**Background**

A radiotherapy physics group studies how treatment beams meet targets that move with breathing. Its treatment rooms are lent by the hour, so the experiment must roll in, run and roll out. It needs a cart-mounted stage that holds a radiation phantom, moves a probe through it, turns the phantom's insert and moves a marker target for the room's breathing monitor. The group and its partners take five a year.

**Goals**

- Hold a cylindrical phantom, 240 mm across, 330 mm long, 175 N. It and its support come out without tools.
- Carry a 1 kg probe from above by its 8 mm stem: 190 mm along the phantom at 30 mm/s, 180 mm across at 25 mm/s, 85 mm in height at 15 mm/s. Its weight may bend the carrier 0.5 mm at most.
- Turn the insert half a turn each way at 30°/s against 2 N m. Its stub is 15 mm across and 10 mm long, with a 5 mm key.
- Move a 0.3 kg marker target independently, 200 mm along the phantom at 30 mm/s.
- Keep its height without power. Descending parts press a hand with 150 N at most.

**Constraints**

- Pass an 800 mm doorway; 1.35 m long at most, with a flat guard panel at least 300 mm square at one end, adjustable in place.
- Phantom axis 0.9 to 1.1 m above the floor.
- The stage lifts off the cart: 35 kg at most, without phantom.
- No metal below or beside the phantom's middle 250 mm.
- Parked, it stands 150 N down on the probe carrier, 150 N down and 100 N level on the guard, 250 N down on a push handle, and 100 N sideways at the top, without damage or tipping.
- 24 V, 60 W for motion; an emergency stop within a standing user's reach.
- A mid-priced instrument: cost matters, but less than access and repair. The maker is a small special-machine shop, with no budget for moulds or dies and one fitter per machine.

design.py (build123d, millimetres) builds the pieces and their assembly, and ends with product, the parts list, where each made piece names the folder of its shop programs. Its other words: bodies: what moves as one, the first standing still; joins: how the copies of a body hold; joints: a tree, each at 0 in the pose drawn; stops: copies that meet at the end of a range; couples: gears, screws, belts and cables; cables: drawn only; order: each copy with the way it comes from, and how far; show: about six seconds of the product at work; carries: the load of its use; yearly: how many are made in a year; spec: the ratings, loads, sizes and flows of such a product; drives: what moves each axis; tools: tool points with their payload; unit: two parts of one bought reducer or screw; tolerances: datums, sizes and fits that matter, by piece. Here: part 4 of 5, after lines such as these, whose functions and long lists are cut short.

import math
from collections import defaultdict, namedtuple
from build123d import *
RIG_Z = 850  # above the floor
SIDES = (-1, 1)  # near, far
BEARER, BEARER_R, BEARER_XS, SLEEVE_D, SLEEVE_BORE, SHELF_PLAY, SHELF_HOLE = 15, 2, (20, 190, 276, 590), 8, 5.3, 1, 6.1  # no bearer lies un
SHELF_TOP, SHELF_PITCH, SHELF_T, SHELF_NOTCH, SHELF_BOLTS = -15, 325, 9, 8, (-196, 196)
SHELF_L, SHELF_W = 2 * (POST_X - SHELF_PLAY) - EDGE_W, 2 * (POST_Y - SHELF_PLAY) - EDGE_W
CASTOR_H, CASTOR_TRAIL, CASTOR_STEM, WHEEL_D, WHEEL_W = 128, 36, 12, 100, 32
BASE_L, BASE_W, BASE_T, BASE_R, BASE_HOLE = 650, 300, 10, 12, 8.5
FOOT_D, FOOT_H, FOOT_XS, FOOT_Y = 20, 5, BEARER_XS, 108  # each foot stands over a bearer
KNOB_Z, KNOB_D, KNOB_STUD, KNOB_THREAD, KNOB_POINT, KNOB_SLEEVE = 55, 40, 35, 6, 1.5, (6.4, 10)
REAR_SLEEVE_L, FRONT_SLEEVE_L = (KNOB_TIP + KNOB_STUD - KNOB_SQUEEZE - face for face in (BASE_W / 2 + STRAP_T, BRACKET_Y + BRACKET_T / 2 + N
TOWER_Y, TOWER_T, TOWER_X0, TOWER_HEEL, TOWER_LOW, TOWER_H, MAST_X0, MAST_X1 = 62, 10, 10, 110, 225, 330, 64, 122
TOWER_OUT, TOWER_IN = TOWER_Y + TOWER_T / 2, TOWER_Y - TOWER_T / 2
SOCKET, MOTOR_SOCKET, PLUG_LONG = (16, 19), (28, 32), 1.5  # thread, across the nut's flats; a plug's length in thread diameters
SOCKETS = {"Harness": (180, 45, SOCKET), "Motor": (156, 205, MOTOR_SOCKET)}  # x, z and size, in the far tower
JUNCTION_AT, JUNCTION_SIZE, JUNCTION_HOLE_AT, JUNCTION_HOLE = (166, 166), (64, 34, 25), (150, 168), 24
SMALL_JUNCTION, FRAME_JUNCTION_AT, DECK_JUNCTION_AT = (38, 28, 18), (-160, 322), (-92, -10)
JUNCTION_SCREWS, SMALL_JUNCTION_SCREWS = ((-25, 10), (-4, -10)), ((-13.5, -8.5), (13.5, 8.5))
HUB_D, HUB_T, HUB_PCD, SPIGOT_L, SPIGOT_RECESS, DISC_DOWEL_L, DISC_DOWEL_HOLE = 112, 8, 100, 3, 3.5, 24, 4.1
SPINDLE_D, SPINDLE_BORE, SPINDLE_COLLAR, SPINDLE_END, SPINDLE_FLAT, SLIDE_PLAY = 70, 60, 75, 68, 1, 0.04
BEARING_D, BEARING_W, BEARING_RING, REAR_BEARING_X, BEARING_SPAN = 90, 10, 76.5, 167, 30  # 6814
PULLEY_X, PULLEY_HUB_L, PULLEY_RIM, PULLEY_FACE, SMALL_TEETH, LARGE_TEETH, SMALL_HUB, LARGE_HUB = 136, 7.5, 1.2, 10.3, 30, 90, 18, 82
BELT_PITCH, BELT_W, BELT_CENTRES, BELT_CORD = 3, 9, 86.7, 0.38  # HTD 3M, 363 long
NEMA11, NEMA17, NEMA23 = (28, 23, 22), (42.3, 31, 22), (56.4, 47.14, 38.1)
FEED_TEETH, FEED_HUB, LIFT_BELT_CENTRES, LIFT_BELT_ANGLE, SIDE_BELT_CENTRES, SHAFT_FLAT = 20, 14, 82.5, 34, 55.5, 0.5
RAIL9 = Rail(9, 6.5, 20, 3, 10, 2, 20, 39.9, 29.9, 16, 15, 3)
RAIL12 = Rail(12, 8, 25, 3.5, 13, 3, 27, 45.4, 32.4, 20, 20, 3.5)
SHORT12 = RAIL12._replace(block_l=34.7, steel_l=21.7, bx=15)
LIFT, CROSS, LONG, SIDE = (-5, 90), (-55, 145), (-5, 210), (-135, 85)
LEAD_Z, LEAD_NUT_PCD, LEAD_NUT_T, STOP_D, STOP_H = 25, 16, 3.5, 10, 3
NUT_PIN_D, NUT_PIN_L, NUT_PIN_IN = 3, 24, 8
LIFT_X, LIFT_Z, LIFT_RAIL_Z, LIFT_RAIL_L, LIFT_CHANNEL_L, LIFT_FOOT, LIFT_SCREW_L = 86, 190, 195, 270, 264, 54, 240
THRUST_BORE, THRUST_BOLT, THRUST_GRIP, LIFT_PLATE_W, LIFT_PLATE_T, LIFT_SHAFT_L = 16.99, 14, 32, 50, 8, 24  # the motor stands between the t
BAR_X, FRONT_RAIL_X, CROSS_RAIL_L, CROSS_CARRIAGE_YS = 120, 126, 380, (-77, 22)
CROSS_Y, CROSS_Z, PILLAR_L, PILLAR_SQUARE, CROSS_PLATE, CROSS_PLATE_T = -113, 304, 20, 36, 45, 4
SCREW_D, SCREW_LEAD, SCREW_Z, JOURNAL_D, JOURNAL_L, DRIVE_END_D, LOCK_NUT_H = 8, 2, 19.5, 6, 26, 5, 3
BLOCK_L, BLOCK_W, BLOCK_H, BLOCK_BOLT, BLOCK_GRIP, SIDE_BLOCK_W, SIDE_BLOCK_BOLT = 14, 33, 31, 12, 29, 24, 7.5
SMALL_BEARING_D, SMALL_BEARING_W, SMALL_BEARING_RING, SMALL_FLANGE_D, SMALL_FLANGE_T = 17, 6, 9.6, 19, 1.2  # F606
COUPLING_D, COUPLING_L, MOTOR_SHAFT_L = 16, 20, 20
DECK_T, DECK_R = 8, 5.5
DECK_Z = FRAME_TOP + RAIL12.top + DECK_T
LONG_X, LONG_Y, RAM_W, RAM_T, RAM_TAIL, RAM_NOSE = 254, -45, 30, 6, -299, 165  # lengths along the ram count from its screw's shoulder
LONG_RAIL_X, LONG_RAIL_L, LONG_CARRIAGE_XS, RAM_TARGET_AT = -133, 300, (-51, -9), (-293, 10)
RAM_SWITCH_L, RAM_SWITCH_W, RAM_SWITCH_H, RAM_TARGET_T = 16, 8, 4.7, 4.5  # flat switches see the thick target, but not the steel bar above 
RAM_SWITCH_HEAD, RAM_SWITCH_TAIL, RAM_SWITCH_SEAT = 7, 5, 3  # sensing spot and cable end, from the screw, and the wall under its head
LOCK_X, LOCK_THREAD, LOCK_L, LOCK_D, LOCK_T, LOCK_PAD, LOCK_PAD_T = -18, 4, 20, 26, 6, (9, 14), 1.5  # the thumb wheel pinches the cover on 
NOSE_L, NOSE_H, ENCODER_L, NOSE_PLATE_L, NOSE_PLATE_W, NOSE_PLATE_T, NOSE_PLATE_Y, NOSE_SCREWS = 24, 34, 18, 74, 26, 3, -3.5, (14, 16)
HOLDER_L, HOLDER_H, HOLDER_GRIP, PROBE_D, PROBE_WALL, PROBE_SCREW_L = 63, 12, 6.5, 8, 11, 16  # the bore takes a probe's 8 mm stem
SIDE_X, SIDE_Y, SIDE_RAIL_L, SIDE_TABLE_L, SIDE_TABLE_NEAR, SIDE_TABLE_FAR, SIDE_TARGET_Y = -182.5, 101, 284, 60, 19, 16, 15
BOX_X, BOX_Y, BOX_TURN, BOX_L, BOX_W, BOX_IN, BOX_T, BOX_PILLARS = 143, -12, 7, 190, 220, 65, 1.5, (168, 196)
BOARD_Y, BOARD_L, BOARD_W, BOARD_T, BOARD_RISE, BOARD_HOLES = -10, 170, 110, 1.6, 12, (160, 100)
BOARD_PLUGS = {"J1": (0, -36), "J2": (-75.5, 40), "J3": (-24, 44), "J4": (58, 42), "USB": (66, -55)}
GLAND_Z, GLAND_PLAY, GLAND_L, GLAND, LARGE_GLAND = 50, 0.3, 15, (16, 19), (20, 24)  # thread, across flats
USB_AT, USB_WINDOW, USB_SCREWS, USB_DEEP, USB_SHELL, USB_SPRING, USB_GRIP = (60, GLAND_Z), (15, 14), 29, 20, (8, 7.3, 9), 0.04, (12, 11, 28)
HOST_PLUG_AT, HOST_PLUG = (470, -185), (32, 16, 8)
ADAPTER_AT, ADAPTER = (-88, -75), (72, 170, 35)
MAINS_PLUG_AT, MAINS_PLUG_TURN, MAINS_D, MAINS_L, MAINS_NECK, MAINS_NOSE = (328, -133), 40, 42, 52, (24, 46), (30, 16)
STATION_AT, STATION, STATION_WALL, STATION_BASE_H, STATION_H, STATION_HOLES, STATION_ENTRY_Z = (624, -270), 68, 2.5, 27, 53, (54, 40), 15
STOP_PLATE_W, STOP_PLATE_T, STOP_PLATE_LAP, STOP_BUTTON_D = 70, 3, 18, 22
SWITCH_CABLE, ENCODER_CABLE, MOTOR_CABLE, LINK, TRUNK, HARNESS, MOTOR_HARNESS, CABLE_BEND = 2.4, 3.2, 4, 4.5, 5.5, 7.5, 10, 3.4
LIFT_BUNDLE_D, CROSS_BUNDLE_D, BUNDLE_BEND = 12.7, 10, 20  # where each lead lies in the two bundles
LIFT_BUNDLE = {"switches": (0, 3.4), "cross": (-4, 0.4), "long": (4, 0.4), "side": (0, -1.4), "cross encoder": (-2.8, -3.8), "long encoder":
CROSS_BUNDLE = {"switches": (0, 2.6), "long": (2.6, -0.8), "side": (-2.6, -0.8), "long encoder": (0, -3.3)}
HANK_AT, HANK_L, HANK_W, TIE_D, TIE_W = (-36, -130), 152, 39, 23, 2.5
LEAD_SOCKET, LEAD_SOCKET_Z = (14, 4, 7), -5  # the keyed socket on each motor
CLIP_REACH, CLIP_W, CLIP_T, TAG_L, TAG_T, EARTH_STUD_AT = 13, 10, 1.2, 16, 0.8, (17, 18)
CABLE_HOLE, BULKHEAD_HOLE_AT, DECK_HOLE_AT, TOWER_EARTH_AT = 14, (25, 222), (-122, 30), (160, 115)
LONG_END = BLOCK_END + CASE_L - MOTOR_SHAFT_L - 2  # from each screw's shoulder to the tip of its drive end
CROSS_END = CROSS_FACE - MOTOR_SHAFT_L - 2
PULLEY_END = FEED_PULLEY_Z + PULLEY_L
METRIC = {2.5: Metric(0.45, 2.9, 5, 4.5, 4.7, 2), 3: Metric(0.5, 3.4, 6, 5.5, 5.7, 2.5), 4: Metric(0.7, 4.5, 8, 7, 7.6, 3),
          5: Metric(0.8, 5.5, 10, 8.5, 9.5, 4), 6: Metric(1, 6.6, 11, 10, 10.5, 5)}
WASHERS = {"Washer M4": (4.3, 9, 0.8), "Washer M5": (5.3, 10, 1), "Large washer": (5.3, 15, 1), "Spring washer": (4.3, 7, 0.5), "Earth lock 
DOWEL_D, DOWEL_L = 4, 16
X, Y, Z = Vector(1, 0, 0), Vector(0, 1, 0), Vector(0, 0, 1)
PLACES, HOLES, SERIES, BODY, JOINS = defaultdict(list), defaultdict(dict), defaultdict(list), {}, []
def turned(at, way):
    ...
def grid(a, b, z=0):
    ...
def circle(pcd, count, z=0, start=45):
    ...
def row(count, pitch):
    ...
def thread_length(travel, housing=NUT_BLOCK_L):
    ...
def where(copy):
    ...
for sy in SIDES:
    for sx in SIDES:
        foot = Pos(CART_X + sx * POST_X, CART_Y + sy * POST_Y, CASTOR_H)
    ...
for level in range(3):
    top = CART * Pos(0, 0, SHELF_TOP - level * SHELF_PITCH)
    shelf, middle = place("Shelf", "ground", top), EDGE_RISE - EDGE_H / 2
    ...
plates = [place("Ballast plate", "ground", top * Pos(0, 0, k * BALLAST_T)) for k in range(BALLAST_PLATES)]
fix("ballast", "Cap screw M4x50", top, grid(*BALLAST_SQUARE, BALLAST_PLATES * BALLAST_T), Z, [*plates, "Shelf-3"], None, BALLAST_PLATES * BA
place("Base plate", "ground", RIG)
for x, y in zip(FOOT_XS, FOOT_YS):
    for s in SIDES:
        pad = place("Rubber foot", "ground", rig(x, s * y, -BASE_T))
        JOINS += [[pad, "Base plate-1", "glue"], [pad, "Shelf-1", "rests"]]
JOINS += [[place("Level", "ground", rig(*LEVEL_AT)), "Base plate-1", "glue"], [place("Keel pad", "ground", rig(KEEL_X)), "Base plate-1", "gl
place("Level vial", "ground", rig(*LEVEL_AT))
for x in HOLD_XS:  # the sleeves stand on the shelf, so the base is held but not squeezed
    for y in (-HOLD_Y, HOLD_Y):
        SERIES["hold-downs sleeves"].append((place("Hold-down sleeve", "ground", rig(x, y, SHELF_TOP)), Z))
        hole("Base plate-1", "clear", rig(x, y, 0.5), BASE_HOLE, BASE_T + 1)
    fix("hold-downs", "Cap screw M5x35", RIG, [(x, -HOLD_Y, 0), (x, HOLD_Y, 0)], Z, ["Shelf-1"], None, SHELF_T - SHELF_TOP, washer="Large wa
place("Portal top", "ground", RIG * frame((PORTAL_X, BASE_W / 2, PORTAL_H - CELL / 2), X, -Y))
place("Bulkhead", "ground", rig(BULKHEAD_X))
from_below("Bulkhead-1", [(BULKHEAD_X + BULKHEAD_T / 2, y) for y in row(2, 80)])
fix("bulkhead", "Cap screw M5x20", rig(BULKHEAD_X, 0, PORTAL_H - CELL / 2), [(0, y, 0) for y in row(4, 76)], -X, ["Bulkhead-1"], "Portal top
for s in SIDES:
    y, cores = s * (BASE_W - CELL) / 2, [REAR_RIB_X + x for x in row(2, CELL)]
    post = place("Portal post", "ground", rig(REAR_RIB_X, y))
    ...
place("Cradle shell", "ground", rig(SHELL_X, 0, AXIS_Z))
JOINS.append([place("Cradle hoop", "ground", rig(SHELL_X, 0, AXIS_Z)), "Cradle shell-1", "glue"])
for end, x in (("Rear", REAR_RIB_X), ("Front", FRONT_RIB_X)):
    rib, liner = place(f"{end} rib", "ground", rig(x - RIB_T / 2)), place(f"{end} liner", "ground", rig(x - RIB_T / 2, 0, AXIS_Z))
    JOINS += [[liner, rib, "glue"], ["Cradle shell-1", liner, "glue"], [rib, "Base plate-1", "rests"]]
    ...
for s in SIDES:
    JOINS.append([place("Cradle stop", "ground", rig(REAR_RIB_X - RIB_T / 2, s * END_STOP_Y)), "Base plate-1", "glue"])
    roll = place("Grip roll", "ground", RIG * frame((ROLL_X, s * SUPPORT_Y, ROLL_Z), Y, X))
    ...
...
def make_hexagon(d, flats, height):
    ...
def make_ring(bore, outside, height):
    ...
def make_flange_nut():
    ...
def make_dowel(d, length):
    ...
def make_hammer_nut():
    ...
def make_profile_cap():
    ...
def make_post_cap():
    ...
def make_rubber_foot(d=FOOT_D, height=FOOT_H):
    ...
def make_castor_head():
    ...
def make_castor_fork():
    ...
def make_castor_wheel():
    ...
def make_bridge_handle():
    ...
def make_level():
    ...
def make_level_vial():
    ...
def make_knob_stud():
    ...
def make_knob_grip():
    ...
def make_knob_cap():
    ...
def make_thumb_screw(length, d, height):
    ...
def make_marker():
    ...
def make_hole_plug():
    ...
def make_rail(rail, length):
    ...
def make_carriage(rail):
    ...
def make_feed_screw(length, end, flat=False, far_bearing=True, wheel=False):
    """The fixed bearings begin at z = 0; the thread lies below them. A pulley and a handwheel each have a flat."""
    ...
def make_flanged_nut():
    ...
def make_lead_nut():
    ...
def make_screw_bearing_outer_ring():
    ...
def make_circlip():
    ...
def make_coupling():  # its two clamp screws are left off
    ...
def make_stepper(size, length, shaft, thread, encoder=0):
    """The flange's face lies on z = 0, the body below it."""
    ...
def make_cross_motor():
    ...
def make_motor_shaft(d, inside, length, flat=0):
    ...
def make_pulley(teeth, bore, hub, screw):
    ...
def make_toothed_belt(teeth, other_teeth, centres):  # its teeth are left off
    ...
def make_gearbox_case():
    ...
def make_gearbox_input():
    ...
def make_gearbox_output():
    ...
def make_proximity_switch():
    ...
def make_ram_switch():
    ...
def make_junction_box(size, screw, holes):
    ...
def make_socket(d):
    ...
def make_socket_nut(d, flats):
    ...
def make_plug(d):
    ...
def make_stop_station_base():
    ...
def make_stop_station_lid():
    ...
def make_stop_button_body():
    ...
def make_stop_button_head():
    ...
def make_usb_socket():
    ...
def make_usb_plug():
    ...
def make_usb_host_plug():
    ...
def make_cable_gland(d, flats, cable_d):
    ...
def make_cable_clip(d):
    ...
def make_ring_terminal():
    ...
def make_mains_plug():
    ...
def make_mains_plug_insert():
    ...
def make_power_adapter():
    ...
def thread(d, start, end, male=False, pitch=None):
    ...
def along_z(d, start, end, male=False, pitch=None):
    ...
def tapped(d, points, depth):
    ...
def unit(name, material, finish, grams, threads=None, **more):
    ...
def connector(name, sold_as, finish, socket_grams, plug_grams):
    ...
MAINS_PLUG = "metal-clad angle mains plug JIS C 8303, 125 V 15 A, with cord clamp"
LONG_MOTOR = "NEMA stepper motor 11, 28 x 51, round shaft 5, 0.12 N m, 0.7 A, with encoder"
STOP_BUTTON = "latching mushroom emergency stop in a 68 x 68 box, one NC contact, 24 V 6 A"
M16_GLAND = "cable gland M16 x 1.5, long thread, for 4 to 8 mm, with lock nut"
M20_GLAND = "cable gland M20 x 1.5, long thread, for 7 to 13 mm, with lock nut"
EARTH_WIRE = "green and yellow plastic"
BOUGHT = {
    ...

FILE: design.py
    "Long motor shaft": unit(LONG_MOTOR, "stainless steel 303", "ground steel", 10),
    "Large pulley": unit("timing pulley HTD 3M, 90 teeth, 9 mm belt, bored to order 68", "aluminium 6061", "aluminium", 102, [thread(4, (SPINDLE_END / 2, 0, PULLEY_HUB_L / 2), (LARGE_HUB / 2, 0, PULLEY_HUB_L / 2))]),
    "Small pulley": unit("timing pulley HTD 3M, 30 teeth, 9 mm belt, bore 6.35", "aluminium 6061", "aluminium", 24, [thread(3, (3.2, 0, PULLEY_HUB_L / 2), (SMALL_HUB / 2, 0, PULLEY_HUB_L / 2))]),
    "Toothed belt": unit("timing belt HTD 3M, 9 wide, endless, 363 long, 121 teeth", "rubber", "black rubber", 7.1, flexible=True),
    "Proximity switch": unit("inductive limit and home switch 8 x 8 x 23, range 2.5, NPN normally closed, 24 V 15 mA", "PBT", "black plastic", 4),
    "Ram switch": unit("inductive limit and home switch 16 x 8 x 4.7, flush, range 1.5, NPN normally closed, 24 V 15 mA", "PBT", "black plastic", 2),
    "Tower junction box": unit("junction box 64 x 34 x 25 with 16 spring terminals at 2.5 pitch, 3 A", "PA6", "white plastic", 60),
    "Junction box": unit("sensor junction box 38 x 28 x 18 with keyed JST GH sockets at 1.25 pitch: five of 3 pins, one of 7, one of 10, 1 A", "PA6", "#d9d2b4 plastic", 22),
    **connector("Motor", "circular connector M28, 24 pins, 5 A, panel socket with plug", "black plastic", 55, 40),
    **connector("Harness", "circular connector M16, 19 pins, 3 A, panel socket with plug", "black plastic", 22, 10),
    "Socket nut": unit("panel nut M16 x 0.75", "brass", "chrome", 3, along_z(SOCKET[0], -TOWER_T - 3, -TOWER_T, pitch=0.75)),
    "Motor socket nut": unit("panel nut M28 x 0.75", "brass", "chrome", 7, along_z(MOTOR_SOCKET[0], -TOWER_T - 3, -TOWER_T, pitch=0.75)),
    "Stop button body": unit(STOP_BUTTON, "PA6", "black plastic", 14),
    "Stop button head": unit(STOP_BUTTON, "PA6", "red plastic", 14),
    "Stop station base": unit(STOP_BUTTON, "ABS", "grey plastic", 60),
    "Stop station lid": unit(STOP_BUTTON, "ABS", "yellow plastic", 40),
    "USB socket": unit("USB-B panel socket with two M3 nuts, moulded on a lead with an angled mini-B plug", "PVC", "black plastic", 14, tapped(3, [(x, 0, 0) for x in row(2, USB_SCREWS)], 6)),
    "USB plug": unit("USB 2.0 lead, its moulded type B plug", "PVC", "#8a877c plastic", 8),
    "USB host plug": unit("USB 2.0 lead, its moulded type A plug", "PVC", "#8a877c plastic", 8),
    "Hank tie": unit("cable tie 2.5 x 100", "PA6", "red plastic", 0.3),
    "Cable gland": unit(M16_GLAND, "PA6", "black plastic", 7, along_z(GLAND[0], 0, -GLAND_L, True, 1.5)),
    "Gland nut": unit(M16_GLAND, "PA6", "black plastic", 1, along_z(GLAND[0], 0, 4, pitch=1.5)),
    **{name: unit(M20_GLAND, "PA6", "black plastic", 11, along_z(LARGE_GLAND[0], 0, -GLAND_L, True, 1.5)) for name in ("Harness gland", "Stop gland")},  # each drawn closed on its cable
    "Large gland nut": unit(M20_GLAND, "PA6", "black plastic", 1.5, along_z(LARGE_GLAND[0], 0, 4, pitch=1.5)),
    "Cable clip": unit("cable clamp, P-shaped, for a 10 mm bundle and an M4 screw", "PA6", "black plastic", 1),
    "Large cable clip": unit("cable clamp, P-shaped, for a 12.7 mm bundle and an M4 screw", "PA6", "black plastic", 1.1),
    "Mains plug": unit(MAINS_PLUG, "aluminium", "grey steel", 110),
    "Mains plug insert": unit(MAINS_PLUG, "PA6", "#3a3fa8 plastic", 30),
    "Ring terminal": unit("crimp ring terminal for M4 and 1.5 mm2", "copper", "tinned copper", 0.8),
    "Earth lock washer": unit("serrated lock washer DIN 6798 A 4.3, drawn flat", "spring steel", "zinc steel", 0.15),
    "Hold-down sleeve": unit("spacer sleeve 5.3 x 8 x 15", "mild steel", "zinc steel", 3.3),
    "Nylon bolt M5x12": unit("nylon button head screw M5 x 12", "PA6", "white plastic", 0.4, along_z(5, 0, -12, True)),
    "Spring washer": unit("conical spring washer M4, 4.3 x 7 x 0.5", "spring steel", "blackened steel", 0.1),
    "Power adapter": unit("closed desktop power adapter with C14 inlet socket, output 24 V 6.3 A 150 W", "PC V0", "black plastic", 620),
    "Box pillar": unit("hexagon standoff M3 x 65, female both ends", "brass", "brass", 11, along_z(3, 0, BOX_IN)),  # drawn tapped through
    "Board pillar": unit("hexagon standoff M3 x 12, female both ends", "brass", "brass", 2, along_z(3, 0, BOARD_RISE)),
    "Stop buffer": unit("rubber ring 6 x 10 x 3, 90 Shore A", "rubber", "black rubber", 0.2),
    "Motor pillar": unit("spacer sleeve 3.2 x 6 x 20", "stainless steel 303", "stainless steel", 3),
    "Hammer nut": unit("hammer nut for profile 20, slot 6, M5, steel", "mild steel", "zinc steel", 1, along_z(5, 1.3, -3.1)),
    "Dowel": {"bought": "ISO2338 4x16"},
    "Disc dowel": {"bought": "ISO2338 4x24"},
    "Nut pin": {"bought": "ISO2338 3x24"},
    "Lock nut": {"bought": "ISO4035 M6x0.75"},
    "Nut M4": {"bought": "ISO4032 M4"},
    "Flange nut": unit("DIN 6923 M5 nut with toothed flange", "mild steel", "zinc steel", 1.9, along_z(5, 0, 5)),
    "Washer M4": {"bought": "ISO7089 M4"},
    "Washer M5": {"bought": "ISO7089 M5"},
    **{name: {"bought": {"Cap": "ISO4762 ", "Button": "ISO7380 ", "Set": "ISO4026 "}[name.split()[0]] + name.split()[-1], "finish": "stainless steel"}
       for name in PLACES if " screw M" in name},
}


# ---------------------------------------------------------------- Order of assembly

def every(piece):
    return [f"{piece}-{k + 1}" for k in range(len(PLACES[piece]))]


def put(way, *names, travel=400):
    """One step; a name without a number is the piece's first copy."""
    names = [n if n in BODY or n.startswith("@") else n + "-1" for n in names]
    return [{"put": names, **({"from": [round(v, 6) for v in way], "travel": travel} if way else {})}]


def drive(series, travel=80):
    """The fasteners of a hole series: sleeves, washers, screws, nuts, one step for each side that they come from."""
    steps = []
    for name in (series + " sleeves", series + " washers", series, series + " nuts"):
        sides = defaultdict(list)
        for copy, way in SERIES.get(name, ()):
            sides[tuple(round(v, 6) + 0 for v in way)].append(copy)
        for way, names in sides.items():
            steps += put(way, *names, travel=400 if "slot" in name else travel)
    return steps


def group(name, *steps):
    return [{"group": name, "steps": sum(steps, [])}]


def bearing(n):
    return f"Screw bearing outer ring-{n}", f"Screw bearing inner ring-{n}"


def fixed_block(name, k, way, block, *more):
    return group(f"{name} fixed end", put(None, block), put(-way, *bearing(3 * k - 2)), put(way, f"Inner spacer-{k}"), put(way, *bearing(3 * k - 1)), *more)


def fixed_end(name, k, way):
    return sum((put(way, copy) for copy in (f"Collar-{3 * k - 2}", f"@{name} fixed end", f"Collar-{3 * k - 1}", f"Lock nut-{2 * k - 1}", f"Lock nut-{2 * k}")), [])


def screw_set(name, k, way, housing, blocks, buffers, *more):
    """A ball screw with its nut's housing and both bearing blocks, built on the bench; way points to its driven end."""
    return (fixed_block(name, k, way, blocks[0], put(-way, buffers[0]))
            + group(f"{name} free end", put(None, blocks[1]), put(way, buffers[1]))
            + group(f"{name} set", put(None, f"{name.capitalize()} ball screw", f"Ball nut-{k}"), put(-way, housing), drive(f"{name} nut"), fixed_end(name, k, way),
                    put(-way, f"Collar-{3 * k}"), put(-way, *bearing(3 * k)), put(-way, f"@{name} free end"), *more))


def upright_guide(name, way, k):
    """A channel and its rail, with two carriages and the stops."""
    return (put(way, f"Lift channel-{k}") + put(way, f"Lift rail-{k}") + drive(f"{name} rail") + put(Z, f"Lift carriage-{2 * k - 1}") + put(Z, f"Lift carriage-{2 * k}")
            + put(way, f"Stop buffer-{2 * k - 1}", f"Stop buffer-{2 * k}") + put(way, f"Stop post-{2 * k - 1}", f"Stop post-{2 * k}") + drive(f"{name} rail stops"))


def belt(name):  # an endless belt goes on before its motor is screwed home
    return [{"put": [name + "-1"], "in_place": "threaded"}]


def clip(name):
    return put(turned(where(CLIPS[name]), Z), CLIPS[name], travel=80) + drive(f"{name} clip")

def order():
    feet, switches, caps = every("Rubber foot"), every("Proximity switch"), every("Profile cap")
    steps = [
        # Trolley
        group("far side", put(None, "Trolley post-3"), put(X, *every("Long edge tube")[1::2]), put(X, "Trolley post-4")),
        put(None, "Trolley post-1"), put(X, *every("Long edge tube")[::2]), put(X, "Trolley post-2"), put(Y, *every("End edge tube"), *every("Shelf bearer")), put(Y, "@far side"),
        put(-X, "Push handle-1"), put(X, "Push handle-2"), put(-Y, "Stop bracket"), put(-Z, *every("Castor plug")),
        *[put(-Z, f"Castor head-{k}", f"Castor fork-{k}", f"Castor wheel-{k}") for k in range(1, 5)],
        *[[{"put": [shelf], "turn": {"at": list((where(shelf) * Pos(0, -SHELF_W / 2, 0)).position), "axis": list(X), "angle": 20},
            "path": [[0, 0, 40], [0, 12, 0], [1000, 0, 0]]}] for shelf in every("Shelf")[:0:-1]],  # tilted between the posts
        put(Z, "Shelf-1"), drive("shelves"), put(Z, *every("Post cap")),
        [{"put": [plate], "path": [[0, 0, 20], [0, -450, 0]]} for plate in every("Ballast plate")], drive("ballast"),
        # Disc drive, between the towers
        group("spindle", put(None, "Spindle"), drive("home flag"), put(X, "Disc dowel")),
        group("drive disc", put(None, "Drive disc"), put(-X, "Centre pin")),
        group("disc motor", put(None, "Disc motor plate"), put(-X, "Disc motor", "Disc motor shaft"), drive("disc motor"), put(X, "Small pulley"), put(Y, "Set screw M3x4-1")),
        group("near tower", put(None, "Tower wall"), clip("tower"), put(-Y, *every("Hood cheek")), drive("hood cheeks"), drive("tower spares")),
        group("far tower", put(None, "Far tower wall"), drive("sockets"), put(Y, "Ring terminal-3"), drive("tower earth")),
        group("lift motor", put(None, "Lift motor plate"), put(Z, "Lift motor", "Lift motor shaft"), drive("lift motor"), put(-Z, "Feed pulley-4"), drive("lift rotor pulley")),
        group("towers", put(None, "Bulkhead"), put(X, switches[0]), drive("disc switch"), put(X, "@spindle"),
              put(-X, "Spindle bearing outer ring-1", "Spindle bearing inner ring-1"), put(-X, "Bearing spacer"), put(-X, "Spindle bearing outer ring-2", "Spindle bearing inner ring-2"),
              put(-X, "Circlip"), put(-X, "Spindle housing"), drive("housing"), put(-X, "Large pulley"), put(Y, "Set screw M4x8"),
              put(-X, "@near tower"), put(-X, "@far tower"), drive("tower dowels"), drive("towers"),
              put(-Z, "@disc motor"), belt("Toothed belt"), drive("disc plate"), put(-X, "@lift motor"), drive("lift plate"), put(-Y, "Belt hood"), drive("hood"),
              put(X, "@drive disc"), drive("drive disc"), put(X, "Face disc"), drive("face disc", travel=25)),
        # Portal and base
        *[group(f"post {k}", put(None, f"Portal post-{k}"), put(Z, *[c for c, _ in SERIES["straps slot nuts"][3 * k - 3:3 * k]]), put(Y * s, f"Post strap-{k}"),
                *[put(Y * s, *[c for c, _ in SERIES[name][3 * k - 3:3 * k]]) for name in ("straps washers", "straps")]) for k, s in enumerate(SIDES, 1)],
        group("base", put(None, "Base plate"), put(Z, *every("Cradle stop")), put(Z, "@towers"), put(Z, "@post 1"), put(Z, "@post 2"), put(Z, *every("Corner bracket"), *every("Bridge handle")), drive("base"),
              put(-Z, *feet[:8]), put(Z, "Keel pad"), put(Z, "Level", "Level vial"), drive("strap spares"),
              drive("rib guides slot nuts"), put(X, *every("Rib guide"), travel=60), drive("rib guides"), put(-Y, "Nut plate-1"), put(Y, "Nut plate-2"), drive("nut plates"),
              put(Z, "Portal top"), drive("bulkhead slot nuts"), drive("portal top"), drive("bulkhead"),
              *[put(Y * s, cap) for cap, s in zip(caps, (-1, -1, 1, 1))]),
        put(Z, "@base"), drive("hold-downs"),
        # Lift
        upright_guide("near", -Y, 1), upright_guide("far", Y, 2), fixed_block("lift", 4, -Z, "Thrust block"),
        group("lift set", put(None, "Lift screw", "Lead nut"), fixed_end("lift", 4, -Z), put(-Z, "Feed pulley-3"), drive("lift screw pulley")),
        put(-Y, "@lift set", travel=8), belt("Lift belt"), drive("thrust block", travel=45),
        group("saddle", put(None, "Saddle-1"), put(-Z, *every("Nut pin"), travel=40)), [{"put": ["@saddle"], "path": [[0, 0, 25], [0, -1, 0], [0, 0, 200]]}], put(Y, "Saddle-2"),
        *[drive(f"{name} saddle") + put(Y * s, f"Saddle cover-{k}") + drive(f"{name} saddle cover") for k, (s, name) in enumerate(zip(SIDES, ("near", "far")), 1)],
        put(Y, *switches[1:3]), drive("lift switches"), put(Y, "Sensor flag"), drive("far flag"),
        put(-Y, "Tower hatch"), drive("hatch"), put(Y, "Tower junction box"), drive("tower junction"), drive("plugs"),
        # Frame with the cross screw
        put(-X, *every("Leg plate")), drive("leg dowels"), drive("legs"), drive("leg spares"), clip("leg"), put(X, "Hole plug", travel=40),
        screw_set("cross", 1, -Y, "Nut block-1", ("Cross bracket", "Bearing block-1"), ("Buffer-1", "Buffer-2"),
                  put(X, "Nut hanger"), drive("cross hanger"), put(-X, "Switch dog"), drive("dog"), put(-Y, "Coupling-1")),
        group("rear wall", put(None, "Rear wall"), put(X, *switches[3:6]), drive("cross switches"), clip("wall"), put(-X, "Junction box-1"), drive("frame junction"),
              put(X, "@cross set"), drive("cross blocks")),
        put(Y, "Side plate-2"), put(-X, "@rear wall"), put(-Y, "Side plate-1"), drive("side plate dowels"), drive("rear wall dowels"), drive("side plates"), drive("rear wall"),
        put(Z, *every("Side bar")), drive("side bars slot nuts"), drive("bar spare slot nuts"), drive("bar spare"),
        group("cross motor", put(None, "Cross motor plate"), put(-Y, "Cross motor", "Cross motor shaft"), drive("cross motor")),
        put(-Y, *every("Motor pillar")), put(-Y, "@cross motor"), drive("cross plate"),
        put(Z, "Rail bar"), put(Z, "Front beam"), drive("front beam"), put(-Y, caps[4]), put(Y, caps[5]),
        put(Z, *every("Cross rail")), drive("cross rails"), put(Y, "Carriage 12-1", "Carriage 12-3"), put(Y, "Carriage 12-2", "Carriage 12-4"),
        # Ram
        group("long motor", put(None, "Coupling housing"), put(X, "Long motor", "Long motor shaft"), drive("long motor"), put(-X, "Coupling-2")),
        screw_set("long", 2, X, "Nut block-2", ("Bearing block-2", "Bearing block-3"), ("Buffer-3", "Buffer-4")),
        group("ram", put(None, "Ram bar"), put(-Z, "Long rail"), drive("long rail"), put(X, "Carriage 9-1"), put(X, "Carriage 9-2"), put(-Z, "Ram target"),
              put(Z, "@long set"), drive("long blocks"), put(X, "@long motor"), drive("coupling housing"), drive("grease plug"),
              put(-Y, "Lock pad"), put(-Y, "Slide cover-1"), put(Y, "Slide cover-2"), drive("covers"),
              put(Z, "Nose block"), put(-Z, "Probe holder"), drive("holder"), put(-Y, "Probe screw", travel=25), put(Z, "Nose plate"), drive("nose plate")),
        # Deck with the side slide and the ram
        screw_set("side", 3, -X, "Side table", every("Side block"), every("Side buffer"),
                  put(-Z, "Switch target"), put(X, "Handwheel"), drive("handwheel"), put(-X, "Feed pulley-1"), drive("side screw pulley")),
        group("gearbox", put(None, "Gearbox case", "Gearbox input", "Gearbox output"), put(-X, "Feed pulley-2"), drive("side shaft pulley")),
        group("side motor", put(None, "Bridge plate"), put(Z, "Side motor", "Side motor shaft"), drive("side motor")),
        group("long table", put(None, "Long table"), put(-Y, "Table skirt"), drive("skirt")),
        group("deck", put(None, "Deck"), put(Z, "Deck tongue"), drive("tongue"), put(Z, *every("Ram switch"), *switches[6:]), drive("long switches"), drive("side switches"),
              put(Z, "Side rail"), drive("side rail"), put(-X, "Carriage 9-3"), put(Z, "@side set"), drive("side carriage"), drive("side blocks"),
              put(Z, "@gearbox"), belt("Side belt"), drive("gearbox"), put(Z, *every("Motor upright")), put(Z, "@side motor"), drive("bridge"), drive("gearbox hub"),
              put(Z, "Junction box-2"), drive("deck junction"), clip("deck"), clip("ram"), put(Z, "Table cheek"), drive("cheek"),
              put(Z, "@ram"), drive("long carriages"), put(Z, "@long table"), drive("table"), drive("long table"), put(-Y, "Thumb wheel")),
        # The rear rail is the master: the deck, run from end to end, sets the front rail, and only then are the side bars screwed tight
        put(Z, "@deck"), drive("deck"), drive("side bars"),
        # Marker stand
        group("stand", put(None, "Stand top"), put(Z, "Stand upright"), drive("stand fin"), put(-Z, "Stand arm"), drive("stand"), put(-Z, "Marker block"), put(-Z, "Stand foot"),
              drive("stand foot"), drive("markers")),
        put(Y, "@stand"), drive("arm"),
        # Panel
        group("panel", put(None, "Panel frame"), put(X, "Flat panel"), put(X, *every("Panel clamp")), drive("panel")),
        put(-X, "@panel"), put(X, *every("Clamp cap"), travel=40), drive("panel clamps", travel=40),
        # Cradle
        group("shell", put(None, "Cradle shell"), put(-Y, "Edge strip-1"), put(Y, "Edge strip-2"), put(Z, "Cradle hoop")),
        group("cradle", put(None, "Rear rib"), *[put(X, *every(piece)) for piece in ("Rear support", "Grip roll", "Front support", "Front rib")], drive("ribs"),
              put(Z, "Rear liner", "Front liner"), put(Z, "@shell"),
              put(-Y, *every("Knob seat")[::2]), put(Y, *every("Knob seat")[1::2])),
        [{"put": ["@cradle"], "path": [[60, 0, 0], [0, 0, 15], [130, 0, 0], [0, 0, 400]]}],
        drive("knob sleeves"), *[put(Y * s, f"Knob stud-{k}", f"Knob grip-{k}", f"Knob cap-{k}") for k, s in enumerate((-1, -1, 1, 1), 1)],
        # Emergency stop, control box and supply
        group("station", put(None, "Stop station base"), drive("stop gland", travel=30)), put(Z, "@station"), drive("station"), put(Z, "Stop station lid", "Stop button body", "Stop button head"),
        group("control box", put(None, "Box tray"), put(Z, *every("Box pillar"), *every("Board pillar")), drive("box floor"), put(-Z, *feet[8:]), put(Z, "Controller board"), drive("board"),
              drive("box glands", travel=30), put(Z, "USB socket"), drive("usb"), put(-turned(BOX, Y), "Ring terminal-1", travel=30), put(Y, "Ring terminal-2"), drive("earth stud", travel=40),
              put(Z, "Box lid"), drive("box lid")),
        [{"put": names, "path": [[0, 0, 20], [0, -450, 0]]} for names in (["@control box"], ["Power adapter-1"], ["Mains plug-1", "Mains plug insert-1"], ["USB host plug-1"])],
        put(-turned(BOX, Y), "USB plug"), [{"put": ["Hank tie-1"], "in_place": "tied"}],
    ]
    return sum(steps, [])


# ---------------------------------------------------------------- Joints and cables

def joint(name, kind, on, moves, at, axis, limits=None, **more):
    return {"name": name, "type": kind, "on": on, "moves": moves, "at": list(at.position), "axis": list(axis), **({"range": list(limits)} if limits else {}), **more}


def joints():
    pitch = METRIC[LOCK_THREAD].pitch
    found = [
        joint("lift", "slide", "ground", "frame", where("Saddle-1"), Z, LIFT),
        joint("cross", "slide", "frame", "deck", where("Carriage 12-1"), Y, CROSS),
        joint("long", "slide", "deck", "ram", where("Carriage 9-1"), X, LONG),
        joint("side", "slide", "deck", "side table", where("Carriage 9-3"), X, SIDE),
        joint("disc", "hinge", "ground", "disc", on_spindle(REAR_BEARING_X + BEARING_SPAN), X, (-180, 180)),
        joint("disc rotor", "hinge", "ground", "disc rotor", where("Disc motor-1"), X),
        joint("lift screw", "hinge", "ground", "lift screw", where("Lift screw-1"), Z),
        joint("lift rotor", "hinge", "ground", "lift rotor", where("Lift motor-1"), Z),
        joint("cross screw", "hinge", "frame", "cross screw", where("Cross ball screw-1"), Y),
        joint("long screw", "hinge", "ram", "long screw", where("Long ball screw-1"), -X),
        joint("side screw", "hinge", "deck", "side screw", where("Side ball screw-1"), X),
        joint("side shaft", "hinge", "deck", "side shaft", where("Gearbox case-1"), X),
        joint("side rotor", "hinge", "deck", "side rotor", where("Side motor-1"), Z),
        *[joint(name, "screw", on, BODY[copy], where(copy), turned(where(copy), Z), (-360 * shut / pitch, 360 * 12 / pitch), pitch=pitch, comes_out=True)
          for name, on, copy, shut in (("holder clamp", "ram", "Probe screw-1", PROBE_SCREW_L - (BLOCK_W - PROBE_D) / 2), ("ram lock", "deck", "Thumb wheel-1", pitch))],
    ]
    for k in range(1, 5):
        knob, castor = where(f"Knob stud-{k}"), where(f"Castor head-{k}")
        found += [joint(f"knob {k}", "screw", "ground", f"knob {k}", knob, turned(knob, Z), (0, 360 * KNOB_STUD), pitch=METRIC[KNOB_THREAD].pitch, comes_out=True),
                  joint(f"swivel {k}", "hinge", "ground", f"fork {k}", castor, Z),
                  joint(f"wheel {k}", "hinge", f"fork {k}", f"wheel {k}", castor * Pos(CASTOR_TRAIL, 0, WHEEL_D / 2 - CASTOR_H), Y)]
    return found


def cable(d, *runs, finish="black rubber"):
    """Each run is a body and the corners that the cable follows on it, in the rig's coordinates; between two runs it hangs free.
    A corner is rounded to CABLE_BEND diameters, or to its fourth number."""
    through = []
    for body, *corners in runs:
        points = [Vector(*corner[:3]) + Z * RIG_Z for corner in corners]
        ways = [(b - a).normalized() for a, b in zip(points, points[1:])]
        marks = [(points[0], ways[0])]
        for corner, point, a, b in zip(corners[1:], points[1:], ways, ways[1:]):
            radius, half = corner[3] if corner[3:] else CABLE_BEND * d, math.radians(a.get_angle(b)) / 2
            crown = point + (b - a).normalized() * radius * (1 / math.cos(half) - 1)
            marks += [(point - a * radius * math.tan(half), a), (crown, (a + b).normalized()), (point + b * radius * math.tan(half), b)]
        through += [[body, list(point), list(way)] for point, way in marks + [(points[-1], ways[-1])]]
    return {"d": d, "finish": finish, "through": through}


def on(copy, x=0, y=0, z=0):
    """A point of a copy, in the rig's coordinates."""
    return tuple((where(copy) * Pos(x, y, z)).position - Z * RIG_Z)


def switch_cable(number, *corners):
    switch = f"Proximity switch-{number}"
    return cable(SWITCH_CABLE, (BODY[switch], on(switch, -8, 0, 4), on(switch, -20, 0, 4), *corners))


def ram_switch_cable(number, *corners):
    switch = f"Ram switch-{number}"
    return cable(SWITCH_CABLE, (BODY[switch], *(on(switch, x, 0, RAM_SWITCH_H / 2) for x in (-RAM_SWITCH_TAIL, -24)), *corners))


def lay(spot, up, *corners):
    """The corners of one lead in a bundle; spot is its place in the bundle's section, sideways and toward up."""
    points = [Vector(corner) for corner in corners]
    ways = [(b - a).normalized() for a, b in zip(points, points[1:])]
    off = ways[0].cross(up) * spot[0] + up * spot[1]
    laid = [points[0] + off]
    for point, a, b in zip(points[1:], ways, ways[1:]):
        mitre = (a + b).normalized()
        laid.append(point + off - a * (off.dot(mitre) / a.dot(mitre)))
        off -= mitre * 2 * off.dot(mitre)
    return [(*point, BUNDLE_BEND) for point in laid + [points[-1] + off]]

def cables():
    def tower_box(dx, dz, y=47):  # through the wall into the back of the box
        return [(JUNCTION_HOLE_AT[0] + dx, v, JUNCTION_HOLE_AT[1] + dz) for v in (y, TOWER_OUT)]

    def into(box, spot, way, out):  # square into a face of a junction box
        return [on(box, *(Vector(spot) + way * v)) for v in (out, 0)]

    def clipped(name, x):
        return on(CLIPS[name], x, CLIP_REACH, (LIFT_BUNDLE_D if name in ("tower", "leg") else CROSS_BUNDLE_D) / 2 + CLIP_T)

    def socket(name, x=0, y=0, out=0):  # its back, inside the tower
        return on(f"{name} socket-1", x, y, -TOWER_T - 6 - out)

    def plug(name, out):
        return [on(f"{name} plug-1", z=PLUG_LONG * SOCKETS[name][2][0] + z) for z in (0, out)]

    def gland(copy, out):
        return [on(copy, z=z) for z in (out, -GLAND_L)]

    def tail(copy, spot, name, x):  # from a cable's stripped end down onto the board
        end = on("Controller board-1", BOARD_PLUGS[name][0] + x, BOARD_PLUGS[name][1], BOARD_T)
        return [on(copy, *spot, -GLAND_L), (*end[:2], on(copy, *spot)[2]), end]

    def board(name, outside):  # through a gland and down onto the plug
        x, y = BOARD_PLUGS[name]
        return [on("Box tray-1", x, outside, GLAND_Z), on("Box tray-1", x, y + BOARD_Y, GLAND_Z), on("Controller board-1", x, y, BOARD_T)]

    def motor(copy, size, out, x=0):
        return [on(copy, x, size[0] / 2 + LEAD_SOCKET[1] + y, LEAD_SOCKET_Z) for y in (out, 0)]

    def tower_run(lead, out=0):  # over the spindle, up the near tower and back to the lift's loop
        (x, _, low), (_, y, high) = socket("Motor"), clipped("tower", 0)
        return lay(LIFT_BUNDLE[lead], X, socket("Motor", out=out), (x, y, low), (x, y, high), clipped("tower", 50))

    def leg_run(lead, drop):  # out of the lift's loop and down the leg plate
        x, y, z = clipped("leg", 37)
        return lay(LIFT_BUNDLE[lead], Z, (20, y, z), (x, y, z), clipped("leg", -drop))

    def wall_run(lead):  # under the rear wall and down into the cross slide's loop
        x, y, _ = clipped("wall", -36)
        return lay(CROSS_BUNDLE[lead], -Z, clipped("wall", 40), clipped("wall", -36), (x, y, 240))

    def deck_run(lead, end=24):  # out of that loop and up onto the deck
        x, _, z = clipped("deck", -30)
        return lay(CROSS_BUNDLE[lead], X, (x, -75, 240), (x, -75, z), clipped("deck", -30), clipped("deck", end))

    def round_foot(k):  # round the near side plate to the cross motor
        return lay((0, 1.8 - 3.6 * k), X, (38, -157, 172), (38, -208, 172), (4, -214, 200), (4, -188, 238), (-35, -200, 266), *motor("Cross motor-1", NEMA11, 27))

    def arch(k, lead):  # forward behind the table's cheek, back through the clip, and over in a loop that pays out with the ram
        (x, y, z), lane = clipped("ram", 26), -16.5 + 4 * k
        y += 2 - 4 * k
        fixed = [(-118 - 4 * k, 12 + 4 * k, DECK_Z + 22), (-55, 12 + 4 * k, DECK_Z + 14), (-10, lane, z), (x - 4 * k, lane, z), (x - 4 * k, y, z), (100, y, z, 20), (160, y - 12, 436)]
        moving = [(185, y - 16, 450), (245, y - 18, 474, 85), (305, y - 12, 436, 40), *motor("Long motor-1", NEMA11, 20, 2 - 4 * k)]
        return ("deck", *deck_run(lead), *fixed), ("ram", *moving)

    def encoder_start(k, lead):  # from the signal socket up the far tower into the bundle
        return [socket("Harness", -4 * k, -4.5), socket("Harness", -4 * k, -4.5, 16), (143 - 4 * k, 51, 72 - 2 * k), (143 - 4 * k, 51, 160), *tower_run(lead, 36)]

    shelf, supply = SHELF_TOP - SHELF_PITCH, on("Power adapter-1", 0, -ADAPTER[1] / 2, ADAPTER[2] / 2)
    hank = [(HANK_AT[0] - x, HANK_AT[1] + y, shelf + 3 + 1.5 * k) for k, (x, y, _) in enumerate(grid(HANK_L, HANK_W) * 3)]
    tower, frame_box, deck_box = "Tower junction box-1", *every("Junction box")
    half_l, half_w, lid = SMALL_JUNCTION[0] / 2, SMALL_JUNCTION[1] / 2, SMALL_JUNCTION[2]
    return [
        # Supply, USB, stop button and the two harnesses
        cable(4, ("ground", supply, (supply[0], -182, supply[2]), (-145, -182, supply[2]), (-145, -20, supply[2]), (-255, -20, supply[2]), (-255, -20, shelf + 16),
                    (-60, -105, shelf + 3), *hank, (45, -150, shelf + 20), (130, -156, shelf + 3), (290, -165, shelf + 3), (290, -200, shelf + 3), (200, -190, shelf + 5), *board("J1", -155))),
        cable(6.5, ("ground", on("Mains plug-1", 0, MAINS_NECK[1]), on("Mains plug-1", 0, MAINS_NECK[1] + 25), (285, 195, shelf + 12), (-258, 195, shelf + 12),
                    (-258, 120, supply[2]), (supply[0], 120, supply[2]), on("Power adapter-1", 0, ADAPTER[1] / 2 - 15, ADAPTER[2] / 2))),
        cable(4, ("ground", on("USB plug-1", z=USB_GRIP[2]), on("USB plug-1", z=USB_GRIP[2] + 14), (320, -180, shelf + 55, 80), on("USB host plug-1", -40, 0, HOST_PLUG[2] / 2),
                  on("USB host plug-1", z=HOST_PLUG[2] / 2)), finish="#8a877c plastic"),
        cable(3, ("ground", on("USB socket-1", z=-USB_DEEP),
                  *[on("Controller board-1", BOARD_PLUGS["USB"][0], BOARD_PLUGS["USB"][1] + 4, z) for z in (USB_AT[1] - BOX_T - BOARD_RISE, BOARD_T)])),
        cable(HARNESS, ("ground", on("Stop button body-1", -STOP_BUTTON_D / 2, 0, STATION_ENTRY_Z), on("Stop gland-1", z=50), (540, -228, -50), (565, -150, -50), (565, 200, -50),
                        (on("Cable gland-3")[0], 200, -50), *gland("Cable gland-3", 105))),  # it is tied under the bearers; the ties are left off
        *[cable(1.8, ("ground", *tail("Cable gland-3", (2.5 * s, 0), "J2", 1.5 * s)), finish="red plastic") for s in SIDES],
        cable(MOTOR_HARNESS, ("ground", *plug("Motor", 40), (156, 285, 5), *gland("Harness gland-1", 190))),
        *[cable(3, ("ground", *tail("Harness gland-1", spot[:2], "J3", x))) for spot, x in zip(sorted(circle(6.6, 5, start=90)), row(5, 6))],  # four twisted cores to a motor
        cable(HARNESS, ("ground", *plug("Harness", 60), (180, 280, 5), *board("J4", 295))),
        # Earth wires
        cable(2.6, ("ground", on("Ring terminal-1", TAG_L, 0, 2.2), on("Ring terminal-1", 27, 0, 2.2), on("Ring terminal-1", 27, 0, 170), on("Cable gland-1", z=-17)), finish=EARTH_WIRE),
        cable(2.6, ("ground", on("Ring terminal-2", TAG_L, 0, 2.2), on("Ring terminal-2", 27, 0, 2.2), on("Ring terminal-2", 27, 0, 185), (166, 280, 5), (166, BASE_W / 2, 75),
                    on("Ring terminal-3", 40, 0, 2.2), on("Ring terminal-3", TAG_L, 0, 2.2)), finish=EARTH_WIRE),
        # The switches' lines: from the signal socket to the tower's junction box, and on to those of the frame and the deck
        cable(LINK, ("ground", socket("Harness", 2, 2), socket("Harness", 2, 2, 22), (124, 42, 106), (120, 40, 160), *tower_box(-6, -4, 44))),
        switch_cable(1, (231, *BULKHEAD_HOLE_AT), (184, *BULKHEAD_HOLE_AT), (176, 36, 190), *tower_box(6, 2)),
        switch_cable(2, (128, 78, 130), *into(tower, (14, -JUNCTION_SIZE[1] / 2, 12), -Y, 19)),
        switch_cable(3, (124, 78, 228), *into(tower, (JUNCTION_SIZE[0] / 2, 6, 12), X, 10)),
        cable(TRUNK, ("ground", *tower_box(-3, 6, 46)[::-1], (142, 24, 200), (159, -8, 205), *tower_run("switches")[1:]),
              ("frame", *leg_run("switches", 50), wall_run("switches")[0], (-140, *wall_run("switches")[0][1:3]), *into(frame_box, (-10, 0, lid), Z, 25))),
        *[switch_cable(4 + k, *into(frame_box, (half_l, 0, 4 + 4 * k), X, on(f"Proximity switch-{4 + k}")[1] - FRAME_JUNCTION_AT[0] - half_l)) for k in range(3)],
        cable(LINK, ("frame", *into(frame_box, (4, 0, lid), Z, 18)[::-1], (-131, -172, 280), (-131, -172, 240)), ("deck", *deck_run("switches", 41))),
        ram_switch_cable(1, on(deck_box, 17, -half_w, 4)),
        *[ram_switch_cable(2 + k, on(f"Ram switch-{2 + k}", -44, 6, z), (-38, LONG_Y + 16, DECK_Z + z), *into(deck_box, (half_l, 4 * k - 8, 2 + 3 * k), X, 16))
          for k, z in enumerate((0.5 * SWITCH_CABLE, 1.5 * SWITCH_CABLE))],  # these two lie lower than the ram's target
        switch_cable(7, *into(deck_box, (-14, half_w, 4), Y, 50)),
        switch_cable(8, (32, 80, DECK_Z - DECK_T - 2), (-70, 56, DECK_Z - DECK_T - 2), (DECK_HOLE_AT[0], 56, DECK_Z - DECK_T - 2), (*DECK_HOLE_AT, DECK_Z - DECK_T - 6),
                     (*DECK_HOLE_AT, DECK_Z + 8), *into(deck_box, (-8, half_w, 8), Y, 20)),
        # Motors and encoders: each lead runs unbroken from its socket in the far tower
        cable(MOTOR_CABLE, ("ground", socket("Motor", -6, -8.5), socket("Motor", -6, -11, 36), (110, 48, 222), *motor("Disc motor-1", NEMA23, 16))),
        cable(MOTOR_CABLE, ("ground", socket("Motor", -9, -2), socket("Motor", -9, -2, 20), (40, 30, 150), *motor("Lift motor-1", NEMA17, 30))),
        cable(MOTOR_CABLE, ("ground", *tower_run("cross")), ("frame", *leg_run("cross", 20), *round_foot(0))),
        cable(ENCODER_CABLE, ("ground", *encoder_start(0, "cross encoder")), ("frame", *leg_run("cross encoder", 20), *round_foot(1))),
        cable(MOTOR_CABLE, ("ground", *tower_run("long")), ("frame", *leg_run("long", 50), *wall_run("long")), *arch(0, "long")),
        cable(ENCODER_CABLE, ("ground", *encoder_start(1, "long encoder")), ("frame", *leg_run("long encoder", 50), *wall_run("long encoder")), *arch(1, "long encoder")),
        cable(MOTOR_CABLE, ("ground", *tower_run("side")), ("frame", *leg_run("side", 50), *wall_run("side")),
              ("deck", *deck_run("side", 26), (-126, -10, 428), (-256, -6, 420), *motor("Side motor-1", NEMA11, 44))),
    ]


def copies(piece, shape):
    return [at * shape for at in PLACES[piece]]


if __name__ == "__main__":
    assembly = Compound(children=[
        *copies("Trolley post", make_trolley_post()),  # Trolley post
        *copies("Castor plug", make_castor_plug()),  # Castor plug
        *copies("Post cap", make_post_cap()),  # Post cap
        *copies("Castor head", make_castor_head()),  # Castor head
        *copies("Castor fork", make_castor_fork()),  # Castor fork
        *copies("Castor wheel", make_castor_wheel()),  # Castor wheel
        *copies("Shelf", make_shelf()),  # Shelf
        *copies("Long edge tube", make_long_edge_tube()),  # Long edge tube
        *copies("End edge tube", make_end_edge_tube()),  # End edge tube
        *copies("Flange nut", make_flange_nut()),  # Flange nut
        *copies("Ballast plate", make_ballast_plate()),  # Ballast plate
        *copies("Hold-down sleeve", make_ring(SLEEVE_BORE, SLEEVE_D, BASE_T + FOOT_H)),  # Hold-down sleeve
        *copies("Push handle", make_push_handle()),  # Push handle
        *copies("Shelf bearer", make_shelf_bearer()),  # Shelf bearer
        *copies("Stop bracket", make_stop_bracket()),  # Stop bracket
        *copies("Base plate", make_base_plate()),  # Base plate
        *copies("Base sleeve", make_ring(SLEEVE_BORE, SLEEVE_D, BASE_T)),  # Base sleeve
        *copies("Large washer", make_ring(*WASHERS["Large washer"])),  # Large washer
        *copies("Rubber foot", make_rubber_foot()),  # Rubber foot
        *copies("Level", make_level()),  # Level
        *copies("Keel pad", make_keel_pad()),  # Keel pad
        *copies("Cradle stop", make_cradle_stop()),  # Cradle stop
        *copies("Level vial", make_level_vial()),  # Level vial
        *copies("Portal top", make_portal_top()),  # Portal top
        *copies("Bulkhead", make_bulkhead()),  # Bulkhead
        *copies("Washer M5", make_ring(*WASHERS["Washer M5"])),  # Washer M5
        *copies("Hammer nut", make_hammer_nut()),  # Hammer nut
        *copies("Portal post", make_portal_post()),  # Portal post
        *copies("Profile cap", make_profile_cap()),  # Profile cap
        *copies("Post strap", make_post_strap()),  # Post strap
        *copies("Corner bracket", make_corner_bracket()),  # Corner bracket
        *copies("Knob stud", make_knob_stud()),  # Knob stud
        *copies("Knob grip", make_knob_grip()),  # Knob grip
        *copies("Knob cap", make_knob_cap()),  # Knob cap
        *copies("Rear knob sleeve", make_ring(*KNOB_SLEEVE, REAR_SLEEVE_L)),  # Rear knob sleeve
        *copies("Knob seat", make_knob_seat()),  # Knob seat
        *copies("Front knob sleeve", make_ring(*KNOB_SLEEVE, FRONT_SLEEVE_L)),  # Front knob sleeve
        *copies("Bridge handle", make_bridge_handle()),  # Bridge handle
        *copies("Tower wall", make_tower_wall()),  # Tower wall
        *copies("Far tower wall", make_far_tower_wall()),  # Far tower wall
        *copies("Dowel", make_dowel(DOWEL_D, DOWEL_L)),  # Dowel
        *copies("Cradle shell", make_cradle_shell()),  # Cradle shell
        *copies("Cradle hoop", make_cradle_hoop()),  # Cradle hoop
        *copies("Rear rib", make_rear_rib()),  # Rear rib
        *copies("Rear liner", make_rear_liner()),  # Rear liner
        *copies("Front rib", make_front_rib()),  # Front rib
        *copies("Front liner", make_front_liner()),  # Front liner
        *copies("Edge strip", make_edge_strip()),  # Edge strip
        *copies("Nut M4", make_hexagon(4, 7, 3.2)),  # Nut M4
        *copies("Spindle", make_spindle()),  # Spindle
        *copies("Spindle housing", make_spindle_housing()),  # Spindle housing
        *copies("Bearing spacer", make_bearing_spacer()),  # Bearing spacer
        *copies("Circlip", make_circlip()),  # Circlip
        *copies("Spindle bearing outer ring", make_ring(BEARING_RING + 0.1, BEARING_D, BEARING_W)),  # Spindle bearing outer ring
        *copies("Spindle bearing inner ring", make_ring(SPINDLE_D, BEARING_RING, BEARING_W)),  # Spindle bearing inner ring
        *copies("Centre pin", make_centre_pin()),  # Centre pin
        *copies("Disc dowel", make_dowel(DOWEL_D, DISC_DOWEL_L)),  # Disc dowel
        *copies("Drive disc", make_drive_disc()),  # Drive disc
        *copies("Face disc", make_face_disc()),  # Face disc
        *copies("Spring washer", make_ring(*WASHERS["Spring washer"])),  # Spring washer
        *copies("Washer M4", make_ring(*WASHERS["Washer M4"])),  # Washer M4
        *copies("Proximity switch", make_proximity_switch()),  # Proximity switch
        *copies("Disc motor plate", make_disc_motor_plate()),  # Disc motor plate

        *copies("Disc motor", make_stepper(NEMA23, 56, 6.35, 0)),  # Disc motor
        *copies("Disc motor shaft", make_motor_shaft(6.35, 51.9, 21, flat=15)),  # Disc motor shaft
        *copies("Large pulley", make_pulley(LARGE_TEETH, SPINDLE_END, LARGE_HUB, 4)),  # Large pulley
        *copies("Small pulley", make_pulley(SMALL_TEETH, 6.35, SMALL_HUB, 3)),  # Small pulley
        *copies("Toothed belt", make_toothed_belt(LARGE_TEETH, SMALL_TEETH, BELT_CENTRES)),  # Toothed belt
        *copies("Harness socket", make_socket(SOCKET[0])),  # Harness socket
        *copies("Socket nut", make_socket_nut(*SOCKET)),  # Socket nut
        *copies("Harness plug", make_plug(SOCKET[0])),  # Harness plug
        *copies("Motor socket", make_socket(MOTOR_SOCKET[0])),  # Motor socket
        *copies("Motor socket nut", make_socket_nut(*MOTOR_SOCKET)),  # Motor socket nut
        *copies("Motor plug", make_plug(MOTOR_SOCKET[0])),  # Motor plug
        *copies("Tower junction box", make_junction_box(JUNCTION_SIZE, 4, JUNCTION_SCREWS)),  # Tower junction box
        *copies("Rear wall", make_rear_wall()),  # Rear wall
        *copies("Rail bar", make_rail_bar()),  # Rail bar
        *copies("Front beam", make_front_beam()),  # Front beam
        *copies("Lift channel", make_lift_channel()),  # Lift channel
        *copies("Lift rail", make_rail(RAIL12, LIFT_RAIL_L)),  # Lift rail
        *copies("Stop buffer", make_ring(6, STOP_D, STOP_H)),  # Stop buffer
        *copies("Stop post", make_stop_post()),  # Stop post
        *copies("Saddle", make_saddle()),  # Saddle
        *copies("Carriage 12", make_carriage(RAIL12)),  # Carriage 12
        *copies("Lead nut", make_lead_nut()),  # Lead nut
        *copies("Nut pin", make_dowel(NUT_PIN_D, NUT_PIN_L)),  # Nut pin
        *copies("Leg plate", make_leg_plate()),  # Leg plate
        *copies("Side bar", make_side_bar()),  # Side bar
        *copies("Side plate", make_side_plate()),  # Side plate
        *copies("Sensor flag", make_sensor_flag()),  # Sensor flag
        *copies("Lift motor plate", make_lift_motor_plate()),  # Lift motor plate
        *copies("Stand foot", make_stand_foot()),  # Stand foot
        *copies("Stand top", make_stand_top()),  # Stand top
        *copies("Stand upright", make_stand_upright()),  # Stand upright
        *copies("Deck", make_deck()),  # Deck
        *copies("Cross rail", make_rail(RAIL12, CROSS_RAIL_L)),  # Cross rail
        *copies("Cross ball screw", make_feed_screw(thread_length(CROSS), CROSS_END)),  # Cross ball screw
        *copies("Bearing block", make_bearing_block()),  # Bearing block
        *copies("Buffer", make_buffer()),  # Buffer
        *copies("Screw bearing outer ring", make_screw_bearing_outer_ring()),  # Screw bearing outer ring
        *copies("Screw bearing inner ring", make_ring(JOURNAL_D, SMALL_BEARING_RING, SMALL_BEARING_W)),  # Screw bearing inner ring
        *copies("Collar", make_collar()),  # Collar
        *copies("Inner spacer", make_inner_spacer()),  # Inner spacer
        *copies("Lock nut", make_hexagon(JOURNAL_D, 10, LOCK_NUT_H)),  # Lock nut
        *copies("Ball nut", make_flanged_nut()),  # Ball nut
        *copies("Nut block", make_nut_block()),  # Nut block
        *copies("Nut hanger", make_nut_hanger()),  # Nut hanger
        *copies("Ram target", make_ram_target()),  # Ram target
        *copies("Ram switch", make_ram_switch()),  # Ram switch
        *copies("Switch target", make_switch_target()),  # Switch target
        *copies("Cross motor shaft", make_motor_shaft(DRIVE_END_D, 46.9, MOTOR_SHAFT_L)),  # Cross motor shaft
        *copies("Cross motor plate", make_cross_motor_plate()),  # Cross motor plate
        *copies("Cross motor", make_cross_motor()),  # Cross motor
        *copies("Motor pillar", make_ring(3.2, 6, PILLAR_L)),  # Motor pillar
        *copies("Coupling", make_coupling()),  # Coupling
        *copies("Long rail", make_rail(RAIL9, LONG_RAIL_L)),  # Long rail
        *copies("Long ball screw", make_feed_screw(thread_length(LONG), LONG_END)),  # Long ball screw
        *copies("Carriage 9", make_carriage(RAIL9)),  # Carriage 9
        *copies("Long table", make_long_table()),  # Long table
        *copies("Slide cover", make_slide_cover()),  # Slide cover
        *copies("Table skirt", make_table_skirt()),  # Table skirt
        *copies("Long motor shaft", make_motor_shaft(DRIVE_END_D, 46.9, MOTOR_SHAFT_L)),  # Long motor shaft
        *copies("Coupling housing", make_coupling_housing()),  # Coupling housing
        *copies("Long motor", make_stepper(NEMA11, 51, DRIVE_END_D, 2.5, encoder=ENCODER_L)),  # Long motor
        *copies("Side rail", make_rail(RAIL9, SIDE_RAIL_L)),  # Side rail
        *copies("Side table", make_side_table()),  # Side table
        *copies("Handwheel", make_handwheel()),  # Handwheel
        *copies("Probe holder", make_probe_holder()),  # Probe holder
        *copies("Motor upright", make_motor_upright()),  # Motor upright
        *copies("Flat panel", make_flat_panel()),  # Flat panel
        *copies("Panel frame", make_panel_frame()),  # Panel frame
        *copies("Panel clamp", make_panel_clamp()),  # Panel clamp
        *copies("Clamp cap", make_clamp_cap()),  # Clamp cap
        *copies("Rear support", make_rear_support()),  # Rear support
        *copies("Front support", make_front_support()),  # Front support
        *copies("Grip roll", make_grip_roll()),  # Grip roll
        *copies("Nut plate", make_nut_plate()),  # Nut plate
        *copies("Rib guide", make_rib_guide()),  # Rib guide
        *copies("Tower hatch", make_tower_hatch()),  # Tower hatch
        *copies("Belt hood", make_belt_hood()),  # Belt hood
        *copies("Hood cheek", make_hood_cheek()),  # Hood cheek
        *copies("Saddle cover", make_saddle_cover()),  # Saddle cover
        *copies("Thrust block", make_thrust_block()),  # Thrust block
        *copies("Hole plug", make_hole_plug()),  # Hole plug
        *copies("Cross bracket", make_cross_bracket()),  # Cross bracket
        *copies("Switch dog", make_switch_dog()),  # Switch dog
        *copies("Deck tongue", make_deck_tongue()),  # Deck tongue
        *copies("Ram bar", make_ram_bar()),  # Ram bar
        *copies("Table cheek", make_table_cheek()),  # Table cheek
        *copies("Lock pad", make_lock_pad()),  # Lock pad
        *copies("Nose block", make_nose_block()),  # Nose block
        *copies("Nose plate", make_nose_plate()),  # Nose plate
        *copies("Side block", make_side_block()),  # Side block
        *copies("Side buffer", make_side_buffer()),  # Side buffer
        *copies("Bridge plate", make_bridge_plate()),  # Bridge plate
        *copies("Gearbox case", make_gearbox_case()),  # Gearbox case
        *copies("Gearbox input", make_gearbox_input()),  # Gearbox input
        *copies("Gearbox output", make_gearbox_output()),  # Gearbox output
        *copies("Stand arm", make_stand_arm()),  # Stand arm
        *copies("Marker block", make_marker_block()),  # Marker block
        *copies("Marker", make_marker()),  # Marker
        *copies("Mains plug insert", make_mains_plug_insert()),  # Mains plug insert
        *copies("Lift carriage", make_carriage(SHORT12)),  # Lift carriage
        *copies("Lift screw", make_feed_screw(LIFT_SCREW_L, PULLEY_END, flat=True, far_bearing=False)),  # Lift screw
        *copies("Lift motor", make_stepper(NEMA17, 48, DRIVE_END_D, 3)),  # Lift motor
        *copies("Lift motor shaft", make_motor_shaft(DRIVE_END_D, 43.9, LIFT_SHAFT_L, flat=15)),  # Lift motor shaft
        *copies("Lift belt", make_toothed_belt(FEED_TEETH, FEED_TEETH, LIFT_BELT_CENTRES)),  # Lift belt
        *copies("Feed pulley", make_pulley(FEED_TEETH, DRIVE_END_D, FEED_HUB, 3)),  # Feed pulley
        *copies("Side ball screw", make_feed_screw(SIDE_THREAD, PULLEY_END, flat=True, wheel=True)),  # Side ball screw
        *copies("Side belt", make_toothed_belt(FEED_TEETH, FEED_TEETH, SIDE_BELT_CENTRES)),  # Side belt
        *copies("Side motor", make_stepper(NEMA11, 51, DRIVE_END_D, 2.5)),  # Side motor
        *copies("Side motor shaft", make_motor_shaft(DRIVE_END_D, 46.9, MOTOR_SHAFT_L, flat=15)),  # Side motor shaft
        *copies("Thumb wheel", make_thumb_screw(LOCK_L, LOCK_D, LOCK_T)),  # Thumb wheel
        *copies("Probe screw", make_thumb_screw(PROBE_SCREW_L, 10, 4)),  # Probe screw
        *copies("Junction box", make_junction_box(SMALL_JUNCTION, 3, SMALL_JUNCTION_SCREWS)),  # Junction box
        *copies("Box tray", make_box_tray()),  # Box tray
        *copies("Box lid", make_box_lid()),  # Box lid
        *copies("Controller board", make_controller_board()),  # Controller board
        *copies("Box pillar", make_hexagon(3, 5.5, BOX_IN)),  # Box pillar
        *copies("Board pillar", make_hexagon(3, 5.5, BOARD_RISE)),  # Board pillar
        *copies("USB socket", make_usb_socket()),  # USB socket
        *copies("USB plug", make_usb_plug()),  # USB plug
        *copies("USB host plug", make_usb_host_plug()),  # USB host plug
        *copies("Stop button body", make_stop_button_body()),  # Stop button body
        *copies("Stop button head", make_stop_button_head()),  # Stop button head
        *copies("Stop station base", make_stop_station_base()),  # Stop station base
        *copies("Stop station lid", make_stop_station_lid()),  # Stop station lid
        *copies("Power adapter", make_power_adapter()),  # Power adapter
        *copies("Mains plug", make_mains_plug()),  # Mains plug
        *copies("Hank tie", make_ring(TIE_D, TIE_D + 2, TIE_W)),  # Hank tie
        *copies("Cable gland", make_cable_gland(*GLAND, HARNESS)),  # Cable gland
        *copies("Gland nut", make_hexagon(*GLAND, 4)),  # Gland nut
        *copies("Harness gland", make_cable_gland(*LARGE_GLAND, MOTOR_HARNESS)),  # Harness gland
        *copies("Stop gland", make_cable_gland(*LARGE_GLAND, HARNESS)),  # Stop gland
        *copies("Large gland nut", make_hexagon(*LARGE_GLAND, 4)),  # Large gland nut
        *copies("Cable clip", make_cable_clip(CROSS_BUNDLE_D)),  # Cable clip
        *copies("Large cable clip", make_cable_clip(LIFT_BUNDLE_D)),  # Large cable clip
        *copies("Ring terminal", make_ring_terminal()),  # Ring terminal
        *copies("Earth lock washer", make_ring(*WASHERS["Earth lock washer"])),  # Earth lock washer
        *copies("Button screw M3x10", make_screw("Button screw M3x10")),  # Button screw M3x10
        *copies("Button screw M3x12", make_screw("Button screw M3x12")),  # Button screw M3x12
        *copies("Button screw M3x16", make_screw("Button screw M3x16")),  # Button screw M3x16
        *copies("Button screw M3x20", make_screw("Button screw M3x20")),  # Button screw M3x20
        *copies("Button screw M3x6", make_screw("Button screw M3x6")),  # Button screw M3x6
        *copies("Button screw M4x12", make_screw("Button screw M4x12")),  # Button screw M4x12
